# Semi-automatic order picker truck, two pallets

**Who and why**
- Grocery and parts warehouses pick from floor level. Pickers lose time walking back to the truck and climbing aboard for each short move.
- They need a stand-on, battery-powered truck that is driven between aisles and moves on by itself beside a walking picker.

**Performance**
- Payload 2,000 kg, load centre 1,200 mm; lift at least 100 mm, within 3 s
- 24 V supply, 3 kW traction
- At least 10 km/h ridden empty, 5 km/h by itself
- Starts laden on a 5% ramp
- Stops for people in its way (ISO 3691-4)
- Its state shows all round over a load 2 m high
- 100,000 full-load lifts

**The picker**
- Up to 110 kg, standing on a cushioned floor
- Crosses the truck from either side: step at most 150 mm, passage at least 330 mm

**Size and mass**
- At most 4.3 m long, 950 mm wide, 2.75 m high
- At most 1,450 kg with battery, so that the laden truck may use a 3.5 t goods lift

**Must fit**
- Two Euro pallets end to end: each 1,200 x 800 mm, end openings 100 high and 227.5 wide, centre block 145
- The customers' 24 V, 465 Ah lead-acid battery: tray 790 x 212 x 784 mm, 352 kg, plug DIN 43589, 320 A. One person changes it between shifts.
- Dry indoor floors, up to 10 mm uneven under any one wheel

**Business**
- 1,200 trucks a year, for five years
- Works cost at most €14,000 with battery, of which tooling at most €250
- Processes and suppliers are open

# The design

Sizes are in mm; x runs forward from the backrest's rear face, and heights are from the floor. The forks are drawn raised.

## Carrying 2 t on wheels that fit under a pallet

1. **Load wheels stand under the forks.** The payload weighs 19.6 kN, 1,225 behind the backrest's rear face: 24 kNm. Forks hung from the body alone would tip it: 1,450 kg with its centre half a metre forward gives 7 kNm. With bogies 1,565 back, the front wheels take only 19.6 x 340 / 2,670 = 2.5 kN of the payload.

2. **One upright cylinder lifts, and two rods lower the wheels.** As the fork frame rises, a bell crank at each heel pulls a rod, and a rocker swings its bogie down, so the fork stays level. When a fork takes up its pallet, 15 into the stroke, the wheel load acts on a lever of 168 and the rod on 28: 9.8 x 168 / 28 = 59 kN. A cylinder pulling there directly would need a bore of more than 71 at 15 MPa, and the fork is only 60 high. In the backrest, a bore of 50 gives 29 kN, against an estimated 26.5 for payload, frame and friction. At 7 L/min it rises at 59 mm/s. A check valve in the power pack holds the load, but a burst hose would drop it. So a hose-burst valve in the cylinder's port shuts at 12 L/min; lowering is held to 7.

3. **Forks are folded channels, 170 x 60 x 8.** Solid bars of that outline would weigh about 380 kg a pair, the channels about 80. With the truck at about 1,300 kg, summed by piece, the difference would break the mass limit. Doublers bring each fork to 182 at the rocker's pivot, which leaves 21 to the pallet's centre block. Lowered, the forks stand 85 high in the 100 opening.

4. **The linkage is plain plate and bar in S355.** On an uneven floor the heavier bogie bears an estimated 12.7 kN, so its rod pulls about 76 kN: 113 MPa in the plain 45 x 15 strap. The worst place is the rod's head, round its pin, at an estimated 250 MPa, still to be tested. A threaded spindle in each rod levels its fork. Pivots are 42CrMo4 pins in PTFE-lined bushes.

## A battery across, a picker between

5. **The battery lies crosswise, ahead of the platform.** It can't stand beside a platform that is open on both sides. Lengthwise ahead of it, it would add 578 and bring the truck to 4.43 m. Crosswise, its 790 fits the 800 body.

6. **It rolls out sideways on five rollers.** Guide and rails leave it 3 a side. A lift-out steel gate closes the bay; its hooks drop over four pegs, and a plunger only keeps it from rising. A switch and a probe let the truck drive only with the gate down and locked. The bay's roof is closed, and gas leaves round the doors.

7. **The floor is a 6 mm plate on four rubber mounts.** At 55 N/mm each, 1,200 N at its middle sinks it 5.5. The mat's surface is 130 high and its ribs 133. The seat folds against the backrest to keep the passage open.

## One driven wheel, off centre

8. **Drive wheel and castor stand side by side, 475 apart.** A central drive wheel would want a castor on each side, one more to buy. The motor turns 30 Nm at most; through 18:1 that gives 500 Nm after losses, or 3.9 kN at the 254 wheel. The laden ramp asks 3,400 kg x 9.81 x (0.05 + 0.02 rolling) = 2.3 kN. The 32 Nm brake holds 32 x 18 / 0.127 = 4.5 kN.

9. **The castor is sprung.** Drive wheel and bogies already make three supports. A rigid fourth on a high spot could lift the drive wheel. Two springs give 2 x 80 N/mm x 32 x 0.8 = 4.1 kN at the wheel, with 15 of travel each way.

10. **The traction motor stands still while the wheel steers**, so its thick leads don't twist. Turning the standing wheel takes about 0.6 x 9.3 kN x 25.5 = 142 Nm. The 400 W gearmotor and its 5:1 ring gear give 200 Nm at 90°/s.

## Moving with nobody aboard

11. **A safety scanner looks out 100 above the floor**, through a slot in the bumper. A two-channel mat knows whether someone is aboard. A person in the field stops the truck on the motor's ramp, with steering alive. A stop button, or a ramp that isn't kept, drops two force-guided relays, which open the contactor and apply the brake. The guidance computer has no part in the rider's own controls.

12. **A lamp stands on a tube hoop over the backrest.** Its lowest lens starts at 2,274, above a 2 m load.

## Where the tooling money goes

13. €250 over 6,000 trucks is €1.5 million. It goes into moulds for the covers, pads and mat, and a pattern for the bumper. Chassis and forks need no press tools.
14. The bumper is one steel sand casting. Built from plate, its double curve would need dies or much fitting. Shims take up its width on the chassis.

## Making

- **Chassis, fork frame, linkage:** S355, mostly laser-cut, folded or sawn, then welded and powder coated. Load-bearing pin holes are reamed in line after welding.
- **Drive plate:** laser-cut; the bearing's recess and both motor seats are milled in one set-up, for the gear mesh.
- **Pins, cylinder:** turned; pins hardened and ground, barrel honed, ram chromed.
- **Covers:** injection-moulded with draft. Back pad, seat cushion and wheel rim are integral-skin foam.
- **Bought:** motors, gearbox, slewing bearing, wheels, castor, power pack, battery, controllers, scanner, hinges.
- **Leads and hose:** power leads are 35 mm². The hose and rear harness run between floor pan and floor plate, then up behind the liner.

## Assembly and service

1. Weld and coat the chassis; fit liner and seat.
2. Build bogies, rockers, rods and cranks into the fork frame; lower the chassis over it.
3. Pin the tie links through windows in the carriage plate. Drop in the cylinder; pin its foot the same way, and its head to the lift ribs.
4. Bolt on the castor, slide in the drive unit, then fit power pack and scanner.
5. Fit floor, backrest cap, hoop, lid, column and the controller plate.
6. Roll in the battery and hang the gate. Fit doors, knee panel, bumper and hood.

Taking off the hood opens the controllers. A shim over the castor follows the drive tyre's wear.

## Check

| Target | Verdict |
|---|---|
| 2,000 kg at 1,200 | Lift force not yet shown: 29 kN is only about a tenth above an estimated 26.5, so the oil pressure at full load must be measured; strength of forks and linkage to be tested |
| Lift 100 in 3 s | Met: 120 in 2.0 s |
| 24 V, 3 kW | Met: 24 V motor, 3 kW at 2,400 rpm |
| 10 km/h; 5 by itself | Met: 12 with the forks raised; 6 |
| 5% ramp | Pull met at peak torque, so short ramps only; grip at a start needs friction of up to 0.4, to be tested |
| Stops for people | To be tested and certified |
| Seen over 2 m | Met from a distance: lenses from 2,274 up, against 2,105 for the load's top with the forks raised; missed within a few metres behind the load, which hides the lamp there; a state light under each fork's toe must shine on the floor behind, its brightness to be tested |
| 100,000 lifts | To be tested; the rod heads are estimated at 250,000 |
| Rider 110 kg | Met: 1,200 N at the floor's middle bends its plate, 420 between mounts, to about 50 MPa, against a yield of 355; its tilt under a rider at the edge to be tested |
| Step 150, passage 330 | Met: 133; 364 from the folded seat to the battery lock's knob |
| 4.3 m x 950 x 2.75 m | Met: 3.85 m x 834 x 2.49 m |
| 1,450 kg | Met by estimate: 1,150 kg listed, about 1,300 summed by piece; weigh the first truck |
| Pallets, battery | Fit met: 21 to the centre block, 3 a side in the bay; the change by one person to be tested |
| Floor 10 uneven | Castor met: travel 15 each way; the lowered linkage, 12 up, passes a 10 step by only 2, to be tested |
| €14,000, €250 tooling | Not costed: parts, work, battery and moulds must be priced before release; untooled plate and bought drive parts are meant to serve it |

Weak spots that stay open:

- Lowered, the linkage clears the floor by only 12, so thresholds need care. Striking one could throw the rider, so the inverter passes walking pace, 6 km/h, only while the lift probe finds the forks raised. A strike at that pace has yet to be tried.
- The rod head's bore has a finite life. A break would drop its fork, so the inverter counts laden lifts, told by their oil pressure, and refuses more at a limit, still to be set by test, until the rods are changed.
- In brisk bends the empty truck leans onto its castor spring. Lest it tip or throw its rider, the steering angle caps its speed, to keep within 1 m/s² sideways at the drive wheel: the root of 1 x 2.67 / sin(angle) allows 12 km/h up to 14° and 5.9 at 90°. With its centre an estimated 0.6 m up and 0.2 m inside the line of its wheels, it would tip at 9.81 x 0.2 / 0.6 = 3.3 m/s². A full load 2 m high, its own centre 1.1 m up on raised forks, lifts the common centre to (1.3 x 0.6 + 2 x 1.1) / 3.3 = 0.9 m, and the truck would tip at 2.2. The cap is still to be tested, empty and laden, also with the wheel thrown over at full speed.
- The forks give sideways, by an estimated 6 at the tips for 1 kN. Whether they still pass the centre block, 21 away, must be tried with pallets before release.
- The bumper's thick band at the parting must freeze soundly, so the first casting is X-rayed.

Still missing from the model that follows, and next to do:

1. Add the toe lights. A way for their leads, past the folding rockers and across the 120 of lift, has yet to be worked out; release waits for them.
2. Test the rod heads and set the lift limit, test the speed cap in bends, try the forks with pallets, and price the truck and its moulds; release waits for these too.

design.py (build123d, millimetres) builds the pieces and their assembly, and ends with product, the parts list, where each made piece names the folder of its shop programs. Part 1 of 6:

FILE: design.py
"""Semi-automatic low-level order picker for two pallets: 2,000 kg, 24 V.

x runs forward from the rear face of the backrest, y across, z up. The forks stand raised.
"""
from functools import cache
from math import acos, asin, atan2, cos, degrees, dist, hypot, pi, radians, sin, sqrt, tan

from build123d import *


ADD, CUT = Mode.ADD, Mode.SUBTRACT
SIDES = (-1, 1)
DRAFT = 1  # degrees, on mouldings and the casting
PITCH = {3: 0.5, 4: 0.7, 5: 0.8, 6: 1, 8: 1.25, 10: 1.5, 12: 1.75, 20: 2.5}  # ISO 261, coarse
TUBE_CORNER = 1.6  # walls, on square tube
LEAD_IN = 0.5  # chamfer of reamed holes

# ---- Chassis
HALF, SKIN = 400, 6
INSIDE = HALF - SKIN
CLEARANCE, STEP = 50, 130
SILL, SILL_WALL, SILL_START = 80, 5, 35
WELL = INSIDE - SILL
BACK_FRONT, BACK_WALL_T = 165, 10
BACK_WALL_X = BACK_FRONT - BACK_WALL_T
BACK_TOP, TOP_PLATE_T = 1008, 10
BACK_SIDE_REAR, BACK_SIDE_FRONT = 1115, 1032
PILLAR_X, PILLAR, PILLAR_WALL, BATTERY_WALL_T, PAN_T = 648, 50, 5, 8, 8
BULKHEAD_X, BULKHEAD_T = 934, 8
NOSE_X = BULKHEAD_X + BULKHEAD_T
CONSOLE_Z, CONSOLE_T, CONSOLE_FRONT = 1075, 5, 1045
LID_Z = CONSOLE_Z + CONSOLE_T
DECK_Z, DECK_T, DECK_FRONT = 341, 15, 1218
DECK_TOP = DECK_Z + DECK_T
HOOD_EDGE = [(1135, 556), (1112, 784, 900), (1064, 1042, 60), (1048, 1078, 20)]  # the side plate's front edge
VENT_AT, VENT_COUNT, VENT_PITCH, VENT_LENGTH, VENT_WIDTH, VENT_SLOPE = (993, 773), 8, 14, 70, 6, -22
SIDE_SEAMS, SEAM_W, SCRIBED = [((67, 86), (150, 160)), ((950, 590), (1022, 561)), ((944, 124), (984, 87))], 1.5, 0.3  # the side's creases are scribed by the laser
SILL_NOTCH, SILL_NOTCH_H = (114, 156), 14
BUMPER_BOLTS, BUMPER_SCREWS = [(1014, 192), (1196, 186)], [(1062, 499), (1067, 149)]
CAP_SCREWS, TIE_PLUG = [(19, 1076), (94, 1034)], (21, 70)
GUIDE, GUIDE_Z, GUIDE_MITRE, BAY_RAIL, BAY_RAIL_END, BAY_RAIL_MITRE, BAY_RAIL_Z, BAY_STOP_H = 50, 490, 45, (10, 40, 730), 390, 60, (200, 640), 60  # they leave the battery 3 a side
BAY_X = (PILLAR_X + BATTERY_WALL_T + GUIDE + BULKHEAD_X - BAY_RAIL[0]) / 2
GATE_X, GATE_Z, GATE_BEND = (PILLAR_X + PILLAR + 2, BULKHEAD_X - 2), (STEP, 853), 4  # the battery's gate, on the near side
GATE_FLANGE, GATE_DROP, GATE_TONGUE, GATE_TAB, GATE_GRIP = 52, 25, (-245, 573, 668), (160, 985), (100, 32, 945)  # the tongue's end, foot and top; the tab's width and top; its hand slot
GATE_PEGS, PEG_HEAD, PEG_SLOT = [(-370, z) for z in (260, 790)], 13, 15  # M8 cap screws in pillar and bulkhead
BED_COUNT, BED_PITCH, BED_D, BED_W, BED_AXLE, BED_TOP, BEARER_T = 5, 145, 40, 182, 12, STEP + 3, 8  # the battery's roller bed
BED_AXLES = [((k - (BED_COUNT - 1) / 2) * BED_PITCH, BED_TOP - BED_D / 2) for k in range(BED_COUNT)]
POST, POST_WALL, POST_X, POST_Y, POST_TOP, COLLAR_T = 40, 2.5, 22, 270, 1525, 6
POST_SCREW_Z = (1455, 1500)
HOOD_BRACKET_X, HOOD_SCREW_Y, HOOD_SCREW_Z = 1090, 350, (620, 770)
TRUNK_Y, TRUNK_Z, TRUNK_X = 100, 74, 985  # the way of hose and harness under the platform
HOSE_Y, BUS_Y, HARNESS_Y, HARNESS_Z, RISER_X = 112, 122, 160, 600, BACK_FRONT + 15

# ---- Platform
FLOOR_X, FLOOR_Y, FLOOR_T, BUFFER_H = (202, 626), 311, 6, 60
PAN_TOP = CLEARANCE + PAN_T
FLOOR_Z = PAN_TOP + BUFFER_H
FLOOR_TOP = FLOOR_Z + FLOOR_T
BUFFERS = [(x, s * 210) for x in (260, 570) for s in SIDES]
EDGE_W, EDGE_T, EDGE_SCREW_X = 20, 8, (260, 570)
RIB_COUNT, RIB_FIRST, RIB_PITCH, RIB_HALF, RIB_BOW, RIB_W, RIB_H = 10, 234, 40, 255, 16, 13, 3
GRIP_X, GRIP_Y, GRIP_T = (229, 619), (323, 386), 1.5
FOOT_SWITCH_AT, FOOT_SWITCH_SIZE, FOOT_SWITCH_T, FOOT_LEAD, FOOT_LEAD_D = (sum(FLOOR_X) / 2, 0), (380, 520), 3, (560, 74), 12

# ---- Forks; they slide into Euro pallets (EN 13698-1: openings 100 high, centre block 145)
LIFT, FORK_LOW = 120, 85
FORK_TOP = FORK_LOW + LIFT
FORK_W, FORK_H, FORK_T, FORK_R, FORK_Y = 170, 60, 8, 10, 185
DOUBLER_T, LUG_Y, LUG_T, LUG_R = 6, 38, 15, 20  # they carry the rocker's pivot in double shear
FORK_RIB_T, FORK_RIB_X = 15, (-1250, -900, 55)  # its tip, where it has the fork's depth, its front end
WEB_Z = FORK_TOP - FORK_T
FORK_FACE, FORK_LENGTH, TOE_LENGTH, TOE_TAPER = -25, 2400, 400, 28
CARRIAGE_T, CARRIAGE_HALF, CARRIAGE_TOP = 10, 340, 1290
CRANK_SLOT_HALF, CRANK_SLOT_TOP = 40, 280  # room for the bell crank's long arm
HEEL_X, HEEL_Y, HEEL_T = FORK_FACE + CARRIAGE_T, 250, 20
CROSS, CROSS_WALL, CROSS_Z, CROSS_VENT = 100, 6, 215, 6  # the square tube between the cranks' cheeks
RAIL_W, RAIL_H, RAIL_WALL, RAIL_Y, RAIL_Z = 120, 50, 15, 327, 190
RAIL_X = BACK_WALL_X - RAIL_W / 2
ROLLER_D, ROLLER_Z, ROLLER_STUD, ROLLER_SHOULDER = 88.9, (360, 930), 33, 60  # the lower studs, with their thin nuts, pass the tie links' pins by 15
ENTRY_AT, ENTRY_DROP, ENTRY_D, ENTRY_PIN, ENTRY_BORE, ENTRY_W = 170, 43, 48, 16, 16.5, 123

# ---- Lift linkage
PIN, CRANK_PIN, BUSH_WALL, BUSH_LENGTH, BUSH_FLANGE = 20, 25, 1.5, 20, 1.5  # wrapped bushes, ISO 3547
BUSH, CRANK_BUSH = PIN + 2 * BUSH_WALL, CRANK_PIN + 2 * BUSH_WALL
CLIP_GROOVE, CLIP_T, PIN_END, END_PLAY = {20: 19, 25: 23.9}, 1.2, 5, 0.6  # DIN 471; the play takes up welding and coat
PRESS_FIT, RUNNING_FIT, DOWEL_FIT = 0.04, 0.04, 0.03  # pressed bushes, pins (f7); dowels go into undersize reamed holes
SPRING_PIN, SPRING_PIN_LENGTH = 5, 30  # ISO 8752
LOAD_WHEEL_D, LOAD_WHEEL_W, TANDEM, BOGIE_Y, BOGIE_T = 85, 80, 55, 42, 10
ROCKER_AT, ROCKER_ARM, ROCKER_PULL, ROCKER_LEAD, ROCKER_Y, ROCKER_T = (-1460, 176), 170, 56, 21, 54.5, 20
ROCKER_EYES, ROCKER_BRIDGE = (16, 20, 20), (25, 65, -15, -3)  # radii at pivot, bogie and rod; the last bears 175 MPa at rated load, and lowered clears the floor by 12
ROCKER_ANGLE = 180 + degrees(asin((ROCKER_AT[1] - LOAD_WHEEL_D / 2) / ROCKER_ARM))
CRANK_AT, CRANK_HUB, CRANK_BORE, CRANK_BOSS = (121, 194), 45, 26, 27
CRANK_GAP = HEEL_Y - FORK_Y  # from a fork's middle to each of the plates that carry its crank
CRANK_HALF = CRANK_GAP - BUSH_FLANGE - 0.5
SHORT_ARM, SHORT_ANGLE, LONG_ARM, LONG_ANGLE = 60, 247, 124, 187
LEVER_Y, LEVER_T = 11.5, 20
LINK_AT = (96, 302)
ROD_T, ROD_W, ROD_PADDLE, ROD_HEAD_D, ROD_HEAD_W = 15, 45, 70, 40, 105  # each rod pulls 59 kN as the forks take up 2,000 kg
ROD_FOOT, ROD_FLARE, ROD_FLARE_R = 5, 10, 20  # behind the pivot lugs the strap flares toward the head's ends, where the pin bears
LAP, LAP_PRONG, EYE_ROD_LENGTH, EYE_R, EYE_TAIL = 70, 20, 650, 28, (140, 32)  # the tail's length and depth
ROD_THREAD, ROD_PITCH, SPINDLE_LENGTH, SPINDLE_THREAD, SPINDLE_IN = 35, 1.5, 165, 60, 35  # the rod's adjuster: 67 MPa in its thread at rated load, 8 of travel each way
SOCKET_D, SOCKET_LENGTH, SOCKET_BODY, SOCKET_CONE, SOCKET_TAP, SOCKET_DRILL = 48, 165, 70, 15, 47, 55
JAM_NUT, JAM_NUT_SLOT = (52, 8), (5, 2)  # slotted lock nut DIN 981, KM7
CYLINDER_X, FOOT_PIN_Z, HEAD_PIN_Z = 80, 395, 835
BORE, BARREL_D, RAM_D, PISTON_H, GLAND_THREAD = 50, 65, 40, 40, 55
GUIDED_PLAY, BAND_W, BAND_T, CUP_SEAT, CUP_H = 0.6, 9.7, 2.5, (40, 8), 7  # piston and rod run on guide bands (ISO 10766); the U-cup's groove (ISO 5597)
CUP_Z, PISTON_BAND_Z, ROD_BAND_Z = 5, 21, 26  # where the grooves start
BASE_Z, BASE_H, BASE_SPIGOT, GLAND_SPIGOT, GLAND_GRIP, GLAND_FLANGE = 430, 30, 24, 23, 16, 12
PISTON_TOP = BASE_Z + BASE_H + BASE_SPIGOT + LIFT + PISTON_H
PORT_Z, PORT_D, PORT_PITCH, HOSE_END = BASE_Z + 15, 13.16, 1.337, 34  # Rp1/4, ISO 7-1; burst valve and hose end stand out by the last
VENT_RISE, VENT_HOLE, RELIEF_D, RELIEF_CONE, OIL_MOUTH = 16, 3, 53, (6, 11), 18  # heights over the piston; its seal passes the vent in the relief
VENT_Z = PISTON_TOP + VENT_RISE
PORT_TAP, PORT_DRILL, OIL_WAY, SPANNER_HOLE = 14, (11.8, 30), (8, 40), (5, 6)  # diameter and depth
GLAND_PITCH, SPANNER_PCD, RUN_OUT = 2, 56, 4.15
RIB_Y, RIB_T = 34, 15
LIFT_PROBE_AT, LIFT_PROBE_REACH = (260, 968), 15  # the heel plate covers it 3 before the top of the stroke

# ---- Drive and steering
DRIVE_AT, WHEEL_D, WHEEL_W = (1105, -210), 254, 102
AXLE_Z = WHEEL_D / 2
MODULE, RING_TEETH, PINION_TEETH, BACKLASH = 3, 90, 18, 0.15
MESH = MODULE * (RING_TEETH + PINION_TEETH) / 2
RING_Z, RING_T, RING_PCD, PINION_T, PINION_BORE = 305, 20, 165, 22, 20
SLEW_D, SLEW_RACE, SLEW_BORE, SLEW_PCD = 260, 200, 140, 235
SLEW_RECESS, GEARBOX_PILOT = 3, 26  # the drive plate centres the outer ring; the gearbox centres ring gear and inner ring
DRIVE_PLATE_T, MOTOR_SPIGOT, MOTOR_PCD, STEER_SPIGOT, STEER_PITCH = 20, 100, 224, 60, 76
MOTOR_Z = DECK_TOP + DRIVE_PLATE_T
MOTOR_TOP, BRAKE_H, BRAKE_PCD, WHEEL_PCD = 640, 50, 132, 95
LAY_Y, BEVEL_RATIO, HELICAL_RATIO = 80, 5, 3.6
DRIVE_BOLTS, DRIVE_HOLDS = [(x, y) for x in (-110, -10, 90) for y in (-164, 222)], [(x, y) for x in (-125, 125) for y in (-125, 170)]  # the last hold the plate on the mill
STEER_PROBE_AT, STEER_PROBE_REACH, CROSS_PIN, CROSS_PIN_Z = (138, 0), 50, 8, 338
CASTOR_AT, CASTOR_D, CASTOR_TRAIL, CASTOR_TOP, CASTOR_PITCH, SHIM_T, CASTOR_FOOT_T = (1090, 265), 150, 40, 250, (140, 105), 3, 12
CASTOR_RACE_Z, CASTOR_WALL, CASTOR_SEAT_Z = CASTOR_TOP - 22, 12, 90  # the springs stand between the seats on the arm and the fork's head
CASTOR_ARM, CASTOR_CHEEK_Y, CASTOR_CHEEK_T, CASTOR_CHEEK_R, CASTOR_PIN = 100, 27, 10, 25, 20  # the swing arm trails from its pivot to the wheel's axle
CASTOR_STOP_R, CASTOR_STOP_PIN, CASTOR_STOP_HOLE = 40, 16, 28  # they leave the wheel 15 of travel each way
CASTOR_SPRING_ARM, CASTOR_SPRING_Y, CASTOR_SPRING_D, CASTOR_WIRE, CASTOR_FREE, CASTOR_RATE = 80, 73, 65, 10, 158, 80  # the rate is in N/mm
PUMP_AT, PUMP_BLOCK, PUMP_BLOCK_Z, PUMP_PITCH, PUMP_TAP, TANK_H = (1095, 235), (110, 70), 520, 82, 18, 152  # the power unit hangs by two M10 in its valve block
PUMP_Z, PUMP_BACK = PUMP_BLOCK_Z + PUMP_BLOCK[1] / 2, PUMP_AT[0] - PUMP_BLOCK[0] / 2
HANGER_T, HANGER_BEND, HANGER_WEB, HANGER_FOOT, HANGER_PITCH = 6, 8, (156, 66), (36, 96), (216, 70)  # its bracket
SCANNER_X, SCANNER_T, SCAN_Z, SCANNER_SCREWS, SCANNER_FOOT = 1257, 5, 100, [(s * 35, 150) for s in SIDES], [(1195, 55), (1195, 95)]

# ---- Bumper and covers
BUMPER_REAR, BUMPER_FRONT, BUMPER_BOW, BUMPER_HALF, BUMPER_CORNER = 975, 1376, 26, 417, 165
BUMPER_LOW, BUMPER_PARTING, BUMPER_PEAK, BUMPER_FALL, BUMPER_WALL = 46, 365, (1025, 565), 19, 10
BROW_Z, BROW_BACK, BROW_BOW = 620, 50, 6  # above the parting the nose leans back
BUMPER_SHIM_T = 3  # the casting's clearance over each side plate
RECESSES, RECESS_DEPTH, DECK_FACET, FACET_DEPTH = (46, 34), 2, [(1245, 111), (1420, 315)], 2
SLOT_X, SLOT_H = 1222, 22
FLANGE_T, FLANGE_ROOT, FLANGE_EDGE = 12, 5, [(1280, 270, 60), (SLOT_X + 2, 385, 10), (SLOT_X + 2, 430)]  # it backs the strip under the scanner's slot
PAD_Z, PAD_H, NOSE_PAD_W, NOSE_PAD_T, CORNER_PAD_W, CORNER_PAD_T, CORNER_PAD_ANGLE = 288, 148, 410, 22, 160, 16, 35
COVER_WALL, TRIM_WALL, TRIM_T, TRIM_W = 4, 3, 2, 6
SLEEVE_D, SLEEVE_HOLE, SLEEVE_FLANGE, CAP_NUT_D, CAP_NUT_FLANGE = 8, 8.2, 1, 7, 2.5
HOOD_ROWS = [(548, 1228), (590, 1228), (700, 1226), (850, 1200), (960, 1171), (1050, 1141)]  # z, x of the corners
HOOD_LIP = [(548, 1235), (583, 1235), (608, 1225)]  # the ledge along its foot
HOOD_Z, HOOD_REAR, HOOD_BOW = (558, 1040), 1066, 30
TOP_ROWS = [(1036, 610, 1147, 400.6), (1080, 612, 1140, 400), (1118, 615, 1129, 396), (1139, 622, 1117, 385), (1152, 638, 1106, 359), (1159, 648, 1100, 346), (1170, 658, 1094, 339)]  # z, rear, front, half width
LID_TOP, SEAM_X = TOP_ROWS[-1][0], 970
TRAY_WELL, CAP_SEAMS, SEAM_DEPTH = (1050, 26, 6), (100, 182), 0.8  # the well's x, diameter and depth
LID_BOSSES, FRONT_BOSSES = [(x, s * 295) for x in (700, 900) for s in SIDES], [(1005, s * 305) for s in SIDES]
SPACER_D, SPACER_WALL, SPACER_TOP = 14, 3, 1149
DESK_AT, DESK_TILT = (690, 45, 1212), 14
DESK_FOOT = [(615, -250, 30), (806, -92, 40), (785, 225, 50), (615, 215, 40)]
DESK_TOP = [(-71, -122, 14), (78, -132, 16), (62, 132, 22), (-71, 116, 20)]
DISPLAY = [(-64, -108, 12), (66, -120, 12), (52, 115, 14), (-64, 100, 12)]
DESK_STOP_AT, DESK_STOP_TILT = (660, -107, 1176), 45
DISPLAY_SCREWS, CLIP_AT, CLIP_PITCH = [(0, -80), (0, 80)], (945, -265), 70
PANEL_X, PANEL_Z, PANEL_Y, PANEL_T = (710, 928), (855, 1069), HALF + 1, 3
DOOR_AXIS, DOOR_FOOT_T, DOOR_SWING, DOOR_SCREWS = (395, 1062), 6, 90, [(34, s * 35) for s in SIDES]  # y and z: the doors hang from the console plate, 145 over the battery
KNEE_SCREWS = [(s * y, z) for s in SIDES for y, z in ((295, 240), (295, 560), (250, 980))]
LINER_SCREWS = [(s * 200, z) for s in SIDES for z in (220, 440)]
LINER_SEAM_Z = 295
CAP_ROWS = [(BACK_TOP, -4, 162, 394), (1040, -3.6, 161, 393.7), (1165, -2, 141, 392.5), (1195, -1, 132, 372), (1245, 0, 108, 292)]  # z, rear, front, half width
CAP_TOP = CAP_ROWS[-1][0]
PEN_WELL_AT, PEN_WELL = (29, 202), (28, 66, 40)  # an oval well beside each post: width, length and depth
BUTTONS, BUTTON_SCREWS, BACK_ANTENNA_AT = [(52, 1140), (92, 1118)], [(22, 1160), (77, 1143), (67, 1115), (122, 1088)], (72, -60)
TOWER_AT, TOWER_SIZE, TOWER_STOP_Z, TOWER_PITCH, TOWER_LEAD = (79, -217), (54, 84, 210), 60, 104, 22  # the rear stop button's housing
PANEL_HOLE = 22.5  # for 22 mm buttons, IEC 60947-5-1
PAD_ROWS = [(800, 203, 204, 4), (835, 222, 215, 6), (1000, 232, 235, 8), (1120, 217, 250, 12), (1240, 198, 260, 18), (1290, 194, 242, 22), (1330, 190, 220, 24), (1350, 176, 208, 22)]  # z, front, half width, dish
BOLSTER, BOLSTER_FRONT, BOLSTER_EDGE = [(190, 1226, 10), (274, 1226, 10), (274, 1270, 12), (226, 1334, 10), (190, 1334, 10)], 194, 5  # on each of the pad's shoulders: y, z
PAD_PLATE_T, PAD_BEND, PAD_KNEE_Z, PAD_LEAN, PAD_SCREWS = 6, 12, 1030, 9, [(s * 150, z) for s in SIDES for z in (850, 960)]
SEAT_PIVOT, SEAT_X, SEAT_T, SEAT_HALF, SEAT_Z, SEAT_TUBE, SEAT_WALL, SEAT_BEND = (194, 745), 210, 6, 200, (497, 728), 20, 2, 60
SEAT_HINGE_T = 10
SEAT_WALL_SCREWS = [(s * 18, z) for s in SIDES for z in (712, 780)]
SEAT_LEAF_SCREWS = [(s * 18, z) for s in SIDES for z in (665, 688)]

# ---- Hoop, lamp and accessory bar
HOOP_D, HOOP_WALL, HOOP_R, HOOP_CORNER, HOOP_X, HOOP_TOP, HOOP_FOOT = 33.7, 2.6, 75, 120, 40, 2115, 1430
HOOP_JOG = [(POST_X, 1565), (92, 1665), (HOOP_X, 1800)]
LAMP_Z, LAMP_D, LAMP_TIER, LAMP_FOOT, LAMP_PITCH, LAMP_BRACKET_HALF, GUARD_TOP, GUARD_SCREW_Z = 2228, 52, 42, 46, (50, 26), 43, 2470, 2196
LAMP_PLATE_HALF, GUARD_T, STRAP_W, GUARD_WIRE, GUARD_HALF, PUCK_Y, PUCK_STUD = 48, 3, 18, 6, 42, 20, 10
LAMP_SADDLE_LEG, LAMP_SADDLE_BEND, LAMP_BOLT_PITCH, LAMP_LEAD = 14, 4, 40, 12
BAR_Y, BAR_END_T, BAR_LEG_T, BAR_X, BAR_TOP, BAR_T = 256, 5, 6, (1080, 1198), 1360, 3
BAR_SCREWS, LEG_KEYHOLE = [(1110, 1338), (1172, 1338), (1152, 1310)], (1072, 1188)
ANTENNA_AT, ANTENNA_ANGLE, ANTENNA_SIZE, ANTENNA_PITCH = (1075, 1232), 55, (90, 44, 40), (32, 20)

# ---- Steering column; its sizes run from the hub down the wheel's axis, and across it
HUB_AT, WHEEL_RAKE, COLUMN_PIVOT, COLUMN_TILT, WHEEL_LOCK = (785, 1420), 28, (178, -69), 15, 45
ARM_HALF, ARM_T, ARM_WEB, STAND_Y, STAND_T, SHELL_HALF, POD_SEAM = 46, 5, 95, 72, 8, 68, 138
SHELL_SCREWS, CHEEK_SCREW, SENSOR_PITCH = [(128, 8), (175, -12)], (915, 1215), 50
TILT_EAR, TILT_EAR_T, TILT_PITCH, TILT_DOWEL, DOWEL_PITCH = 8, 12, 17, 8, 32  # two dowels a side carry the hinge's 200 Nm into the stands, with 3.1 kN each
HINGE_SCREWS, HINGE_LUG_T = [(-8, 32), (-26, 66), (-52, 30)], 12  # three M8 a side, from the pivot; their friction holds 350 Nm
RELEASE_D, RELEASE_REACH = 18, 85  # the button that frees the column's hinge
POD = [(20, -52, 26), (92, -78, 40), (138, -165, 36), (232, -108, 45), (240, 14, 60), (130, 60, 80), (20, 52, 26)]
RIM_D, CORE_T, CORE_W, WHEEL_STUD = 32, 12, 16, 29
WHEEL_WASHER = (30, 13, 6)  # DIN 7349
SWITCH_ALONG, SWITCH_D, SWITCH_W, SWITCH_SWING = 86.5, 50, 46, 15
SADDLE_PLAY = 0.2  # with its draft, each seat ends within the rim's straight
SADDLE_D, SADDLE_SCREW, SADDLE_LEAD, LEAD_GROOVE, COLLAR_D, COLLAR_H, COLLAR_PCD = 33, 10, -8, 3.2, 48, 12, 36
RIM = [(61, -80), (166, -80, 52), (180, 62, 110), (62, 148, 110)]  # half of the rim's centre line
HUB = [(-52, -100, 24), (52, -100, 24), (76, 40, 60), (44, 96, 30), (-44, 96, 30), (-76, 40, 60)]
HUB_H, HUB_SCREWS, KEYS, KEY_LEADS = 27, [(0, -68), (0, 66)], [(-46, 12, 0), (46, 12, 0), (0, 66, 90)], [(-46, 12), (46, 12), (20, 66)]
SHIELD = [(0, -82, 8), (36, -48, 14), (28, 48, 8), (-28, 48, 8), (-36, -48, 14)]

# ---- Electrics
BATTERY_SIZE, BATTERY_RIM, LOCK_AT, LOCK_PITCH, LOCK_BOLT = (212, 790, 784), 70, (-270, 640), 56, 20  # standard tray for 24 V 3 PzS 465 Ah
LOCK_PLAY, GATE_PROBE_AT, GATE_PROBE_REACH = 3, (LOCK_AT[0], GATE_TONGUE[1] + 12), 48  # the bolt's play in the gate takes up the welding; the tongue covers the probe only when the gate is down
KEY_AT = (880, 200)  # on the lid, outside the battery's bay
PLATE_HALF, PLATE_Z, PLATE_T, WASHER_T = 345, (790, 1040), 8, 1.6
PLATE_FACE = NOSE_X + PLATE_T
PLATE_SCREWS = [(s * 333, z) for s in SIDES for z in (803, 1027)]
POWER_HOLE, POWER_LEAD_D, POWER_LEAD_PITCH, TRUNK_HOLE = (100, 945), 11, 14, (TRUNK_Y, TRUNK_Z + 2)
CONSOLE_WAY_Z, COLUMN_WAY, COLUMN_WAY_D = LID_Z + 18, (850, 0), 22  # the console's leads run over the bay's roof
RISER_HOLES, LOCK_LEAD, SEAT_LEAD = [(HOSE_Y, PORT_Z - 22), (HARNESS_Y, HARNESS_Z - 10)], (PILLAR_X - 12, 88), (0, 712)
GROMMETS = {"Power grommet": (44, 44, 22, BULKHEAD_T + PLATE_T), "Trunk grommet": (80, 30, 12, BULKHEAD_T), "Deck grommet": (50, 80, 22, DECK_T),
            "Riser grommet": (24, 84, 11, BACK_WALL_T), "Lamp grommet": (LAMP_LEAD, LAMP_LEAD, LAMP_LEAD / 2, GUARD_T + 4)}  # the opening's width, height and corner; the wall
PLATE_UNITS = {"Inverter": (-203, 915, 230, 190, 85), "Steering controller": (-10, 980, 130, 100, 45), "Contactor": (-35, 850, 80, 90, 70),
               "Main fuse": (50, 850, 56, 100, 35), "Converter": (122, 850, 64, 100, 35), "Guidance computer": (243, 850, 150, 100, 50)}  # y, z, width, height, depth
WALL_UNITS = {"Safety controller": (60, 720, 130, 100, 45), "Horn": (280, 700, 80, 110, 40), "Control fuses": (-70, 745, 110, 60, 30)}
REAR_UNIT = (150, 745, 130, 90, 35)
PLUG = (215, 1000, 100, 80, 50)  # DIN 43589, 320 A
FAN_SCREWS = [(-318, 695), (-318, 755)]
SIGNAL_ROW = 22  # a controller's signal sockets stand this far over its terminals
BOARD_AT, BOARD_SIZE, BOARD_PITCH, BOARD_T, SPACER_H = (228, 972), (140, 90), (130, 80), 1.6, 10
HEADER_AT, HEADER_FLANGE, HEADER_SHROUD, HEADER_SCREW_PITCH, HEADER_SEAL = (0, -27), (86, 32, 15), (62, 22, 32), 78, (2, 1.6)  # length, width and height; the seal free and squeezed
HEADER_ROWS, HEADER_PITCH, HEADER_PIN_HOLE = (12, 11, 12), 4, 1.6
CASE_WALL, CASE_H, CASE_STEP_Y, CASE_RIM, CASE_PITCH, GASKET = 2.5, 43, -8, 6, (178, 64), (3, 2)  # the board's cover; its gasket free and squeezed


# ======== Plane geometry

def polar(r, angle, centre=(0, 0)):
    return centre[0] + r * cos(radians(angle)), centre[1] + r * sin(radians(angle))


def heading(a, b):
    return degrees(atan2(b[1] - a[1], b[0] - a[0]))


def ring_of(count, pcd, start=0):
    return [polar(pcd / 2, start + k * 360 / count) for k in range(count)]


def grid_of(pitch_x, pitch_y, centre=(0, 0)):
    return [(centre[0] + a * pitch_x / 2, centre[1] + b * pitch_y / 2) for a in SIDES for b in SIDES]


def moved(points, by):
    return [(p[0] + by[0], p[1] + by[1], *p[2:]) for p in points]


def box_of(x0, x1, y0, y1, r=0):
    return [(x0, y0, r), (x1, y0, r), (x1, y1, r), (x0, y1, r)]


def centred(w, h, r=0, at=(0, 0)):
    return moved(box_of(-w / 2, w / 2, -h / 2, h / 2, r), at)


def both_sides(half):
    """An outline that is symmetric about its y axis, from its right half."""
    return half + [(-p[0], *p[1:]) for p in reversed(half) if p[0]]


def bowed(rear, front, half, bow, corner, rear_corner=0, crown=1700):
    """The plan of a cover whose front is bowed forward between two round corners."""
    return [(rear, -half, rear_corner), (front, -half, corner), (front + bow, 0, crown), (front, half, corner), (rear, half, rear_corner)]


def rounded(points, radii, closed):
    """Lines and arcs along the points, each corner rounded to its radius."""
    marks = []
    for k, (p, r) in enumerate(zip(points, radii)):
        if not r:
            marks.append([p])
            continue
        back, on = (points[k - 1] - p).normalized(), (points[(k + 1) % len(points)] - p).normalized()
        half = acos(back.dot(on)) / 2
        marks.append([p + back * (r / tan(half)), p + (back + on).normalized() * (r / sin(half) - r), p + on * (r / tan(half))])
    edges = []
    for mark, following in zip(marks, marks[1:] + [marks[0] if closed else None]):
        if len(mark) == 3:
            edges.append(Edge.make_three_point_arc(*mark))
        if following and (following[0] - mark[-1]).length > 1e-6:
            edges.append(Edge.make_line(mark[-1], following[0]))
    return Wire(edges)


def contour(corners, z=0):
    """A closed wire through corners (x, y) or (x, y, radius)."""
    return rounded([Vector(c[0], c[1], z) for c in corners], [c[2] if len(c) > 2 else 0 for c in corners], True)


def route(corners):
    """An open wire through corners (x, y, z) or (x, y, z, radius)."""
    return rounded([Vector(c[:3]) for c in corners], [c[3] if len(c) > 3 else 0 for c in corners], False)


def belt(circles):
    """The taut outline round circles (x, y, r), listed anticlockwise."""
    normals = [degrees(atan2(b[1] - a[1], b[0] - a[0]) - acos((a[2] - b[2]) / dist(a[:2], b[:2]))) for a, b in zip(circles, circles[1:] + circles[:1])]
    edges = []
    for k, c in enumerate(circles):
        start, after = normals[k - 1], circles[(k + 1) % len(circles)]
        edges.append(Edge.make_three_point_arc(*(polar(c[2], start + f * ((normals[k] - start) % 360), c) for f in (0, 0.5, 1))))
        edges.append(Edge.make_line(polar(c[2], normals[k], c), polar(after[2], normals[k], after)))
    return Wire(edges)


def sector(r, start, end):
    return Wire([Edge.make_line((0, 0), polar(r, start)), Edge.make_three_point_arc(polar(r, start), polar(r, (start + end) / 2), polar(r, end)), Edge.make_line(polar(r, end), (0, 0))])


def flatted(d, flat):
    """A round of diameter d with one flat, this far from its centre."""
    half = sqrt(d * d / 4 - flat * flat)
    return Wire([Edge.make_three_point_arc((flat, half), (-d / 2, 0), (flat, -half)), Edge.make_line((flat, -half), (flat, half))])


def hexagon(flats):
    return ring_of(6, flats / cos(pi / 6))


def gear(teeth):
    """Involute spur teeth at 20 degrees, one of them on the x axis."""
    pitch = MODULE * teeth / 2
    base, tip, root = pitch * cos(radians(20)), pitch + MODULE, pitch - 1.25 * MODULE
    involute = lambda r: tan(acos(base / r)) - acos(base / r)
    half = lambda r: degrees((pi * MODULE / 2 - BACKLASH) / (2 * pitch) + involute(pitch) - involute(max(r, base)))
    foot, edges = max(base, root), []
    for k in range(teeth):
        at = k * 360 / teeth
        for s in SIDES:
            edges.append(Edge.make_three_point_arc(*(polar(r, at + s * half(r)) for r in (foot, (foot + tip) / 2, tip))))
            if foot > root:
                edges.append(Edge.make_line(polar(root, at + s * half(root)), polar(foot, at + s * half(foot))))
        edges.append(Edge.make_three_point_arc(*(polar(tip, at + s * half(tip)) for s in (-1, 0, 1))))
        edges.append(Edge.make_three_point_arc(polar(root, at + half(root)), polar(root, at + 180 / teeth), polar(root, at + 360 / teeth - half(root))))
    return Wire(edges)


def inward(corners):
    """The inward normal of each side of an anticlockwise outline."""
    return [Vector(a[1] - b[1], b[0] - a[0]).normalized() for a, b in zip(corners, corners[1:] + corners[:1])]


def inset(corners, by):
    """An anticlockwise outline moved inward, by one amount or by one for each side."""
    normals, out = inward(corners), []
    by = by if isinstance(by, list) else [by] * len(corners)
    for k, c in enumerate(corners):
        m, n, p, q = normals[k - 1], normals[k], by[k - 1], by[k]
        turn = m.X * n.Y - m.Y * n.X
        r = max(c[2] - (p + q) / 2 * (1 if turn > 0 else -1), 1) if len(c) > 2 and c[2] else 0
        out.append((c[0] + (p * n.Y - q * m.Y) / turn, c[1] + (q * m.X - p * n.X) / turn, r))
    return out


# ======== Bodies for mouldings

def prism(corners, z0, z1, draft=0, plane=Plane.XY):
    """An outline at z0 carried to z1; with draft it narrows on the way."""
    if not draft:
        return Solid.extrude(plane * Face(contour(corners, z0)), plane.z_dir * (z1 - z0))
    return Solid.make_loft([plane * contour(corners, z0), plane * contour(inset(corners, abs(z1 - z0) * tan(radians(draft))), z1)], True)


def peg(d, at, z0, z1, draft=0):
    """A round of diameter d at z0, narrowing toward z1."""
    plane, high = Plane((at[0], at[1], z0), z_dir=(0, 0, 1 if z1 > z0 else -1)), abs(z1 - z0)
    return Solid.make_cone(d / 2, d / 2 - high * tan(radians(draft)), high, plane) if draft else Solid.make_cylinder(d / 2, high, plane)


def faired(rows, count=15):
    """Rows (z, corners) at even steps, on curves through the given ones that never overshoot them."""
    flat = [[z, *(v for c in corners for v in c)] for z, corners in rows]
    steps = [hypot(b[0] - a[0], max(abs(v - u) for k, (u, v) in enumerate(zip(a, b)) if k % 3)) for a, b in zip(flat, flat[1:])]
    rates = [[(v - u) / h for u, v in zip(a, b)] for a, b, h in zip(flat, flat[1:], steps)]
    slopes = [rates[0], *([2 * p * q / (p + q) if p * q > 0 else 0 for p, q in zip(a, b)] for a, b in zip(rates, rates[1:])), rates[-1]]
    out = []
    for i in range(count):
        s, k = i * sum(steps) / (count - 1), 0
        while k < len(steps) - 1 and s > steps[k]:
            s, k = s - steps[k], k + 1
        t, h = s / steps[k], steps[k]
        v = [(1 + 2 * t) * (1 - t) ** 2 * a + t * (1 - t) ** 2 * h * p + t * t * (3 - 2 * t) * b + t * t * (t - 1) * h * q for a, b, p, q in zip(flat[k], flat[k + 1], slopes[k], slopes[k + 1])]
        out.append((v[0], [tuple(v[j:j + 3]) for j in range(1, len(v), 3)]))
    return out


def dome(rows, wall=0, smooth=True, roofed=True):
    """A body lofted upward through rows (z, corners). With a wall: the room inside it, open below."""
    rows = faired(rows) if smooth else rows
    if wall:
        inner = []
        for k, (z, corners) in enumerate(rows):
            (z0, low), (z1, high) = rows[max(k - 1, 0)], rows[min(k + 1, len(rows) - 1)]
            leans = [n.dot(Vector(b[0] - a[0], b[1] - a[1])) / (z1 - z0) for n, a, b in zip(inward(corners), low, high)]
            inner.append((z - (k == 0), inset(corners, [wall * min(hypot(1, lean), 2.5) for lean in leans])))
        rows = inner
    body = Solid.make_loft([contour(corners, z) for z, corners in rows], not smooth)
    return body.split(Plane.XY.offset(rows[-1][0] - wall), Keep.BOTTOM) if wall and roofed else body


def swelling(corners, levels):
    """Rows for a dome over an outline, from (z, inset) pairs."""
    return [(z, inset(corners, by)) for z, by in levels]


def with_wells(outer, room, points, floor, top, wall, d, screw, plane=Plane.XY):
    """Sinks screw wells of diameter d into a shell, their undersides at floor."""
    mouth = d + 2 * (top - floor) * tan(radians(DRAFT))
    outer = outer.cut(*(plane * peg(mouth, p, top, floor + wall, DRAFT) for p in points))
    room = room.cut(*(plane * peg(mouth + 2 * wall, p, top, floor, DRAFT) for p in points))
    return outer, room.fuse(*(plane * peg(screw, p, floor - 1, floor + wall + 1) for p in points))


# ======== Features, for use inside BuildPart

def pad(outline, z0, z1, plane=Plane.XY, mode=ADD):
    wire = outline if isinstance(outline, Wire) else contour(outline)
    extrude(plane.offset(z0) * Face(wire), amount=z1 - z0, dir=plane.z_dir, mode=mode)


def pocket(outline, z0, z1, plane=Plane.XY):
    pad(outline, z0, z1, plane, CUT)


def bosses(d, points, z0, z1, plane=Plane.XY, mode=ADD):
    with Locations(*(plane.location * Pos(p[0], p[1], (z0 + z1) / 2) for p in points)):
        Cylinder(d / 2, abs(z1 - z0), mode=mode)


def holes(d, points, z0, z1, plane=Plane.XY):
    bosses(d, points, z0, z1, plane, CUT)


def countersinks(size, points, z, plane=Plane.XY, into=-1):
    """Seats for ISO 10642 heads in the face at z."""
    r = 1.12 * size
    add([plane * Solid.make_cone(r, 0, r, Plane((p[0], p[1], z), z_dir=(0, 0, into))) for p in points], mode=CUT)


def turned(profile, plane=Plane.XY, mode=ADD):
    """Revolves a profile of (radius, z) about the plane's normal."""
    revolve(plane * (Plane.XZ * Face(contour(profile))), Axis(plane.origin, plane.z_dir), mode=mode)


def pin_holes(d, points, t):
    """Reamed holes through a plate, with a lead-in at both faces."""
    holes(d, points, 0, t)
    r = d / 2 + LEAD_IN
    add([Solid.make_cone(r, r - 1, 1, Plane((p[0], p[1], z), z_dir=(0, 0, into))) for p in points for z, into in ((0, 1), (t, -1))], mode=CUT)


def mitred(w, h, length, angle):
    """Cuts the end of a bar aslant: its side toward +x keeps the length, or with a negative angle the other."""
    long = w / 2 if angle > 0 else -w / 2
    pocket([(long, length), (-long, length), (-long, length - w * tan(radians(abs(angle))))], -h, h, SIDE)


def bend(a, b, t, r, angle=90, plane=Plane.XY):
    """Bends a sheet up along its edge a to b (metal on the left). Gives the plane in which the flat runs on beyond that edge."""
    a, b, up = plane.from_local_coords(a), plane.from_local_coords(b), plane.z_dir
    axis = Axis(a + up * (t + r), a - b) if angle > 0 else Axis(a - up * r, b - a)
    revolve(Face(Wire.make_polygon([a, b, b + up * t, a + up * t])), axis, abs(angle))
    return Plane(Pos(axis.position) * Location((0, 0, 0), axis.direction, abs(angle)) * Pos(-axis.position) * plane.location)


def swept(path, d, wall=0):
    start = Plane(path @ 0, z_dir=path % 0)
    sweep(Face(Wire.make_circle(d / 2, start), [Wire.make_circle(d / 2 - wall, start)] if wall else []), path)


def box_section(w, h, wall, length):
    pad(centred(w, h, TUBE_CORNER * wall), 0, length)
    pocket(centred(w - 2 * wall, h - 2 * wall, (TUBE_CORNER - 1) * wall), 0, length)


def moulded(form):
    """A moulding is its outer body less the room that the core takes."""
    outer, room = form
    add(outer)
    if room:
        add(room, mode=CUT)


# ======== Frames

def side(y):
    """Seen from the near side: x forward, y up; thickness runs from y toward -y."""
    return Plane((0, y, 0), (1, 0, 0), (0, -1, 0))


def across(x):
    """Seen from the front: x across, y up; thickness runs forward from x."""
    return Plane((x, 0, 0), (0, 1, 0), (1, 0, 0))


def astern(x):
    """Seen from the rear: x toward the near side, y up; thickness runs rearward from x."""
    return Plane((x, 0, 0), (0, -1, 0), (-1, 0, 0))


def framed(plane, at=(0, 0), turn=0, z=0):
    return Plane(plane.location * Pos(at[0], at[1], z) * Rot(0, 0, turn))


SIDE, ACROSS, ORIGIN = side(0), across(0), [(0, 0)]
BOGIE_AT = polar(ROCKER_ARM, ROCKER_ANGLE, ROCKER_AT)
PULL_AT = polar(ROCKER_PULL, ROCKER_ANGLE + ROCKER_LEAD, ROCKER_AT)
EYE_AT, TIP_AT = polar(SHORT_ARM, SHORT_ANGLE, CRANK_AT), polar(LONG_ARM, LONG_ANGLE, CRANK_AT)
ROD_SPAN, LINK_SPAN = dist(PULL_AT, EYE_AT), dist(TIP_AT, LINK_AT)
EYE_ROD_START = ROD_SPAN - EYE_TAIL[0] + LAP - EYE_ROD_LENGTH  # places along a rod, from its pin in the rocker
SOCKET_MOUTH = EYE_ROD_START + LAP - SPINDLE_LENGTH + SPINDLE_IN
ROD_LENGTH = SOCKET_MOUTH - SOCKET_LENGTH + LAP - ROD_HEAD_D / 2
LUG_MIDDLE, BOGIE_MIDDLE = LUG_Y + LUG_T / 2, BOGIE_Y + BOGIE_T / 2
POD_FRAME = framed(SIDE, HUB_AT, -WHEEL_RAKE)
WHEEL_FRAME = Plane(POD_FRAME.origin, (0, -1, 0), -POD_FRAME.x_dir)
PIVOT = POD_FRAME.from_local_coords(COLUMN_PIVOT)
DESK, STOP_SEAT = Plane(Location(DESK_AT, (0, -DESK_TILT, 0))), Plane(Location(DESK_STOP_AT, (0, -DESK_STOP_TILT, 0)))
KEY_SEAT = framed(Plane.XY, KEY_AT, z=LID_TOP)
SLEW_SCREWS = ring_of(8, SLEW_PCD, 22.5)
HOOD_SCREWS = [(s * HOOD_SCREW_Y, z) for s in SIDES for z in HOOD_SCREW_Z]
LAMP_SCREWS = grid_of(*LAMP_PITCH)
DOOR_HOLES = [(sum(PANEL_X) / 2 + along, s * (DOOR_AXIS[0] - inside)) for s in SIDES for inside, along in DOOR_SCREWS]
TILT_PATTERN = [(0, -drop) for drop in (0, TILT_PITCH)], [(s * DOWEL_PITCH / 2, -TILT_PITCH / 2) for s in SIDES]
TILT_SCREWS, TILT_DOWELS = (moved(points, (PIVOT.X, PIVOT.Z)) for points in TILT_PATTERN)
TILT_HOLES, TILT_SEATS = ([polar(hypot(*p), WHEEL_RAKE + heading((0, 0), p)) for p in points] for points in TILT_PATTERN)
PUMP_SCREWS, HANGER_SCREWS = ring_of(2, PUMP_PITCH), grid_of(*HANGER_PITCH, (PUMP_AT[1], PUMP_Z))
HEADER_SCREWS, CASE_SCREWS = ring_of(2, HEADER_SCREW_PITCH), grid_of(*CASE_PITCH)

HEADER_PINS = [((k - (count - 1) / 2) * HEADER_PITCH, (1 - row) * HEADER_PITCH) for row, count in enumerate(HEADER_ROWS) for k in range(count)]
SENSOR_SCREWS, TOWER_SCREWS = ring_of(4, SENSOR_PITCH, 45), ring_of(2, TOWER_PITCH, 90)
ANTENNA_SCREWS = [polar(hypot(*p), ANTENNA_ANGLE + degrees(atan2(p[1], p[0])), ANTENNA_AT) for p in grid_of(*ANTENNA_PITCH)]


def unit_screws(y, z, w, h, d=0):
    """An electrical unit's screws: four on wide ones, two on narrow ones."""
    return grid_of(w - 16, h - 16, (y, z)) if w > 100 else [(y, z + s * (h / 2 - 8)) for s in SIDES]


# ======== Chassis weldment

def make_side_plate():
    with BuildPart() as part:
        pad([(0, CLEARANCE, 8), (DECK_FRONT, CLEARANCE, 8), (DECK_FRONT, DECK_TOP + 4, 8), (1185, 470, 8), (HOOD_EDGE[0][0], 490, 8), *HOOD_EDGE, (BULKHEAD_X, LID_Z - 2), (BULKHEAD_X, STEP, 8),
             (BACK_FRONT, STEP, 60), (BACK_FRONT, BACK_SIDE_FRONT, 8), (0, BACK_SIDE_REAR, 4)], 0, SKIN)
        with BuildSketch():
            with Locations(*[(VENT_AT[0], VENT_AT[1] - k * VENT_PITCH) for k in range(VENT_COUNT)]):
                SlotOverall(VENT_LENGTH, VENT_WIDTH, rotation=VENT_SLOPE)
        extrude(amount=SKIN, mode=CUT)
        pocket(box_of(*SILL_NOTCH, CLEARANCE - 10, CLEARANCE + SILL_NOTCH_H, 4), 0, SKIN)
        for a, b in SIDE_SEAMS:
            pocket(box_of(0, dist(a, b), -SEAM_W / 4, SEAM_W / 4), SKIN - SCRIBED, SKIN, framed(Plane.XY, a, heading(a, b)))
        holes(13.5, BUMPER_BOLTS, 0, SKIN)
        holes(9, BUMPER_SCREWS, 0, SKIN)
        holes(5.5, CAP_SCREWS, 0, SKIN)
        holes(10, [TIE_PLUG], 0, SKIN)
    return part.part


def make_sill():
    with BuildPart() as part:
        box_section(SILL, SILL, SILL_WALL, BULKHEAD_X - SILL_START)
    return part.part


def make_pillar():
    with BuildPart() as part:
        box_section(PILLAR, PILLAR, PILLAR_WALL, CONSOLE_Z - STEP)
    return part.part


def make_gate_pillar():
    """The near pillar; its front wall is tapped for the gate's pegs."""
    with BuildPart() as part:
        add(make_pillar())
        holes(8, moved(GATE_PEGS, (HALF - PILLAR / 2, -STEP)), 0, PILLAR, ACROSS)
    return part.part


def make_battery_bearer():
    """The rollers' axles lie in its slots; hose and harness pass under its arch."""
    r, top = BED_AXLE / 2 + 0.2, BED_TOP - 5
    with BuildPart() as part:
        pad(box_of(-WELL, WELL, PAN_TOP, top), 0, BEARER_T)
        for y, z in BED_AXLES:
            pocket(belt([(y, z + 0.2, r), (y, top + r, r)]), 0, BEARER_T)
        pocket(centred(GROMMETS["Trunk grommet"][0], 60, 10, (TRUNK_Y, PAN_TOP)), 0, BEARER_T)
    return part.part


def make_battery_guide():
    """It leads the battery in from the near side."""
    length = 2 * (HALF - PILLAR)
    with BuildPart() as part:
        box_section(GUIDE, GUIDE, PILLAR_WALL, length)
        mitred(GUIDE, GUIDE, length, -GUIDE_MITRE)
    return part.part


def make_battery_rail():
    w, h, length = BAY_RAIL
    with BuildPart() as part:
        pad(centred(w, h), 0, length)
        mitred(w, h, length, BAY_RAIL_MITRE)
    return part.part


def make_battery_stop():  # stops the battery at the bay's far side
    with BuildPart() as part:
        pad([(PILLAR_X + PILLAR, STEP), (BULKHEAD_X - 8, STEP), (BULKHEAD_X, STEP + 8), (BULKHEAD_X, STEP + BAY_STOP_H), (PILLAR_X + PILLAR, STEP + BAY_STOP_H)], 0, HALF - BATTERY_SIZE[1] / 2)
    return part.part


def make_battery_gate():
    """A channel lying on its face; x runs rearward. It stands on the sill and closes the bay's near side: its hooks drop over four pegs, and take the battery's push.

    The lock's bolt, in the tongue of the rear flange, only keeps it from rising. The door covers its hand slot.
    """
    t, r, (low, seam), (tab, top) = PANEL_T, GATE_BEND, GATE_Z, GATE_TAB
    web, half = (GATE_X[1] - GATE_X[0]) / 2 - t - r, PEG_SLOT / 2
    on_flange = lambda y: web + HALF + y - t - r
    edge, (end, foot, head) = on_flange(GATE_FLANGE - HALF), (on_flange(GATE_TONGUE[0]), *GATE_TONGUE[1:])
    tongue = [(edge, foot, 6), (end, foot, 6), (end, head, 12), (edge, head, 6)]
    with BuildPart() as part:
        pad(both_sides([(web, low), (web, seam), (tab / 2, seam, 6), (tab / 2, top, 20)]), 0, t)
        pocket(centred(*GATE_GRIP[:2], 15, (0, GATE_GRIP[2])), 0, t)
        for s in SIDES:
            wall = bend(*[(s * web, low + r), (s * web, seam)][::s], t, r)
            pad([(s * x, *rest) for x, *rest in [(web, low), (edge, low, 6), *(tongue if s > 0 else []), (edge, seam, 6), (web, seam)]], 0, t, wall)
            for y, z in GATE_PEGS:
                at, crown, way = on_flange(y), z + PEG_HEAD / 2 + LOCK_PLAY, z - GATE_DROP
                hook = [(at - half, crown, 6), (at + half, crown, 6), (at + half, way + half, 4), (edge + 1, way + half + 1), (edge + 1, way - half - 3), (at - half, way - half, 6)]
                pocket([(s * x, *rest) for x, *rest in hook], 0, t, wall)
            if s > 0:
                holes(LOCK_BOLT + 2 * LOCK_PLAY, [(on_flange(LOCK_AT[0]), LOCK_AT[1])], 0, t, wall)
    return part.part


def make_post():
    with BuildPart() as part:
        box_section(POST, POST, POST_WALL, POST_TOP - BACK_TOP)
        holes(9, [(0, z - BACK_TOP) for z in POST_SCREW_Z], -POST, POST, SIDE)
    return part.part


def make_back_wall():
    with BuildPart() as part:
        pad(both_sides([(WELL, CLEARANCE), (WELL, STEP), (INSIDE, STEP), (INSIDE, BACK_TOP)]), 0, BACK_WALL_T)
        for at in RISER_HOLES:
            pocket(centred(*GROMMETS["Riser grommet"][:3], at), 0, BACK_WALL_T)
        holes(14, [SEAT_LEAD], 0, BACK_WALL_T)
        holes(6, LINER_SCREWS, 0, BACK_WALL_T)
        holes(6.6, PAD_SCREWS, 0, BACK_WALL_T)
        holes(5, unit_screws(*REAR_UNIT), 0, BACK_WALL_T)
        holes(9, SEAT_WALL_SCREWS, 0, BACK_WALL_T)
        holes(12, [LIFT_PROBE_AT], 0, BACK_WALL_T)
    return part.part


def make_rear_strip():
    with BuildPart() as part:
        pad(box_of(-SILL / 2, SILL / 2, CLEARANCE, BACK_TOP - TOP_PLATE_T), 0, SKIN)
    return part.part


def make_top_plate():
    with BuildPart() as part:
        pad(box_of(0, BACK_WALL_X, -INSIDE, INSIDE), 0, TOP_PLATE_T)
        pocket(centred(90, 400, 30, (75, 0)), 0, TOP_PLATE_T)
        holes(28, [(POST_X + 2, POST_Y)], 0, TOP_PLATE_T)
    return part.part


def make_guide_rail():
    with BuildPart() as part:
        pad(box_of(-RAIL_W / 2, RAIL_W / 2, 0, RAIL_H), 0, BACK_TOP - TOP_PLATE_T - RAIL_Z)
        pocket(box_of(RAIL_WALL - RAIL_W / 2, RAIL_W / 2 - RAIL_WALL, RAIL_WALL, RAIL_H), 0, BACK_TOP)
    return part.part


def make_lift_lug():
    rear, top = CYLINDER_X - 27, BASE_Z - 8
    with BuildPart() as part:
        pad([(BACK_WALL_X, 255), (BACK_WALL_X, 600), (BACK_WALL_X - 14, 600, 4), (CYLINDER_X + 38, top, 6), (rear, top, 24), (rear, 368, 24)], 0, LEVER_T)
        pin_holes(PIN, [(CYLINDER_X, FOOT_PIN_Z)], LEVER_T)
    return part.part


def make_link_lug():
    x, z = LINK_AT
    with BuildPart() as part:
        pad([(BACK_WALL_X, 255), (BACK_WALL_X, 420), (x - 26, z + 16, 22), (x - 26, z - 26, 22)], 0, LEVER_T)
        pin_holes(PIN, [LINK_AT], LEVER_T)
    return part.part


def make_floor_pan():
    with BuildPart() as part:
        pad(box_of(BACK_FRONT, BULKHEAD_X, -WELL, WELL), 0, PAN_T)
        pocket(centred(BED_W - 20, 260, 40, (BAY_X, -110)), 0, PAN_T)
        holes(9, BUFFERS, 0, PAN_T)
    return part.part


def make_battery_wall():
    with BuildPart() as part:
        pad(box_of(PILLAR - HALF, HALF - PILLAR, STEP, CONSOLE_Z), 0, BATTERY_WALL_T)
        holes(6, KNEE_SCREWS + [(LOCK_AT[0], LOCK_AT[1] + s * LOCK_PITCH / 2) for s in SIDES], 0, BATTERY_WALL_T)
        holes(LOCK_BOLT + 2, [LOCK_AT], 0, BATTERY_WALL_T)
        holes(12, [GATE_PROBE_AT], 0, BATTERY_WALL_T)
    return part.part


def make_bulkhead():
    with BuildPart() as part:
        pad(box_of(-INSIDE, INSIDE, CLEARANCE, CONSOLE_Z), 0, BULKHEAD_T)
        pocket(centred(*GROMMETS["Trunk grommet"][:3], TRUNK_HOLE), 0, BULKHEAD_T)
        holes(GROMMETS["Power grommet"][0], [POWER_HOLE], 0, BULKHEAD_T)
        holes(6, PLATE_SCREWS, 0, BULKHEAD_T)
        holes(5, [p for unit in [*WALL_UNITS.values(), PLUG] for p in unit_screws(*unit)] + FAN_SCREWS, 0, BULKHEAD_T)
        holes(8, GATE_PEGS + HANGER_SCREWS, 0, BULKHEAD_T)
    return part.part


def make_console_plate():
    """The bay's roof has no opening, and the lid's rim lies on its edges; the battery's gas leaves by the gaps round the doors."""
    half = [(PILLAR_X, HALF - 3, 10), (BULKHEAD_X - 4, HALF - 3), (BULKHEAD_X - 1, INSIDE), (CONSOLE_FRONT, INSIDE)]
    with BuildPart() as part:
        pad([(x, -y, *r) for x, y, *r in half] + half[::-1], 0, CONSOLE_T)
        holes(5, DOOR_HOLES, 0, CONSOLE_T)
        holes(7, LID_BOSSES + FRONT_BOSSES, 0, CONSOLE_T)
    return part.part


def make_lid_spacer():
    return sleeve(SPACER_D, SPACER_D - 2 * SPACER_WALL, SPACER_TOP - LID_Z, 0)


def make_deck():
    x, y = DRIVE_AT
    with BuildPart() as part:
        pad([(NOSE_X, -INSIDE), (DECK_FRONT, -INSIDE), (DECK_FRONT, y - 145, 5), (x - 145, y - 145, 110), (x - 145, y + 202, 110), (DECK_FRONT, y + 202, 5), (DECK_FRONT, INSIDE), (NOSE_X, INSIDE)], 0, DECK_T)
        pocket(centred(*GROMMETS["Deck grommet"][:3], (TRUNK_X, TRUNK_Y)), 0, DECK_T)
        holes(12, moved(DRIVE_BOLTS, DRIVE_AT), 0, DECK_T)
        holes(8, SCANNER_FOOT, 0, DECK_T)
    return part.part


def make_castor_post():
    with BuildPart() as part:
        box_section(60, 60, PILLAR_WALL, DECK_Z - CASTOR_TOP - SHIM_T - CASTOR_FOOT_T)
    return part.part


def castor_plate(t, hole):
    with BuildPart() as part:
        pad(centred(CASTOR_PITCH[0] + 36, CASTOR_PITCH[1] + 36, 12), 0, t)
        holes(hole, grid_of(*CASTOR_PITCH), 0, t)
        holes(20, ORIGIN, 0, t)
    return part.part


def make_castor_foot():
    return castor_plate(CASTOR_FOOT_T, 10)


def make_castor_shim():  # sets the castor's height as the drive tyre wears
    return castor_plate(SHIM_T, 11)


def make_hood_bracket():
    with BuildPart() as part:
        pad(box_of(-22, INSIDE - HOOD_SCREW_Y, HOOD_SCREW_Z[0] - 15, HOOD_SCREW_Z[1] + 15, 3), 0, SKIN)
        holes(6, [(0, z) for z in HOOD_SCREW_Z], 0, SKIN)
    return part.part


def make_column_stand():
    with BuildPart() as part:
        pad([(PIVOT.X - 40, LID_Z), (PIVOT.X + 36, LID_Z), *moved(both_sides([(26, -5, 14), (9, 15, 12)]), (PIVOT.X, PIVOT.Z))], 0, STAND_T)
        holes(8.5, TILT_SCREWS, 0, STAND_T)
        pin_holes(TILT_DOWEL - DOWEL_FIT, TILT_DOWELS, STAND_T)
        holes(5, [CHEEK_SCREW], 0, STAND_T)
    return part.part
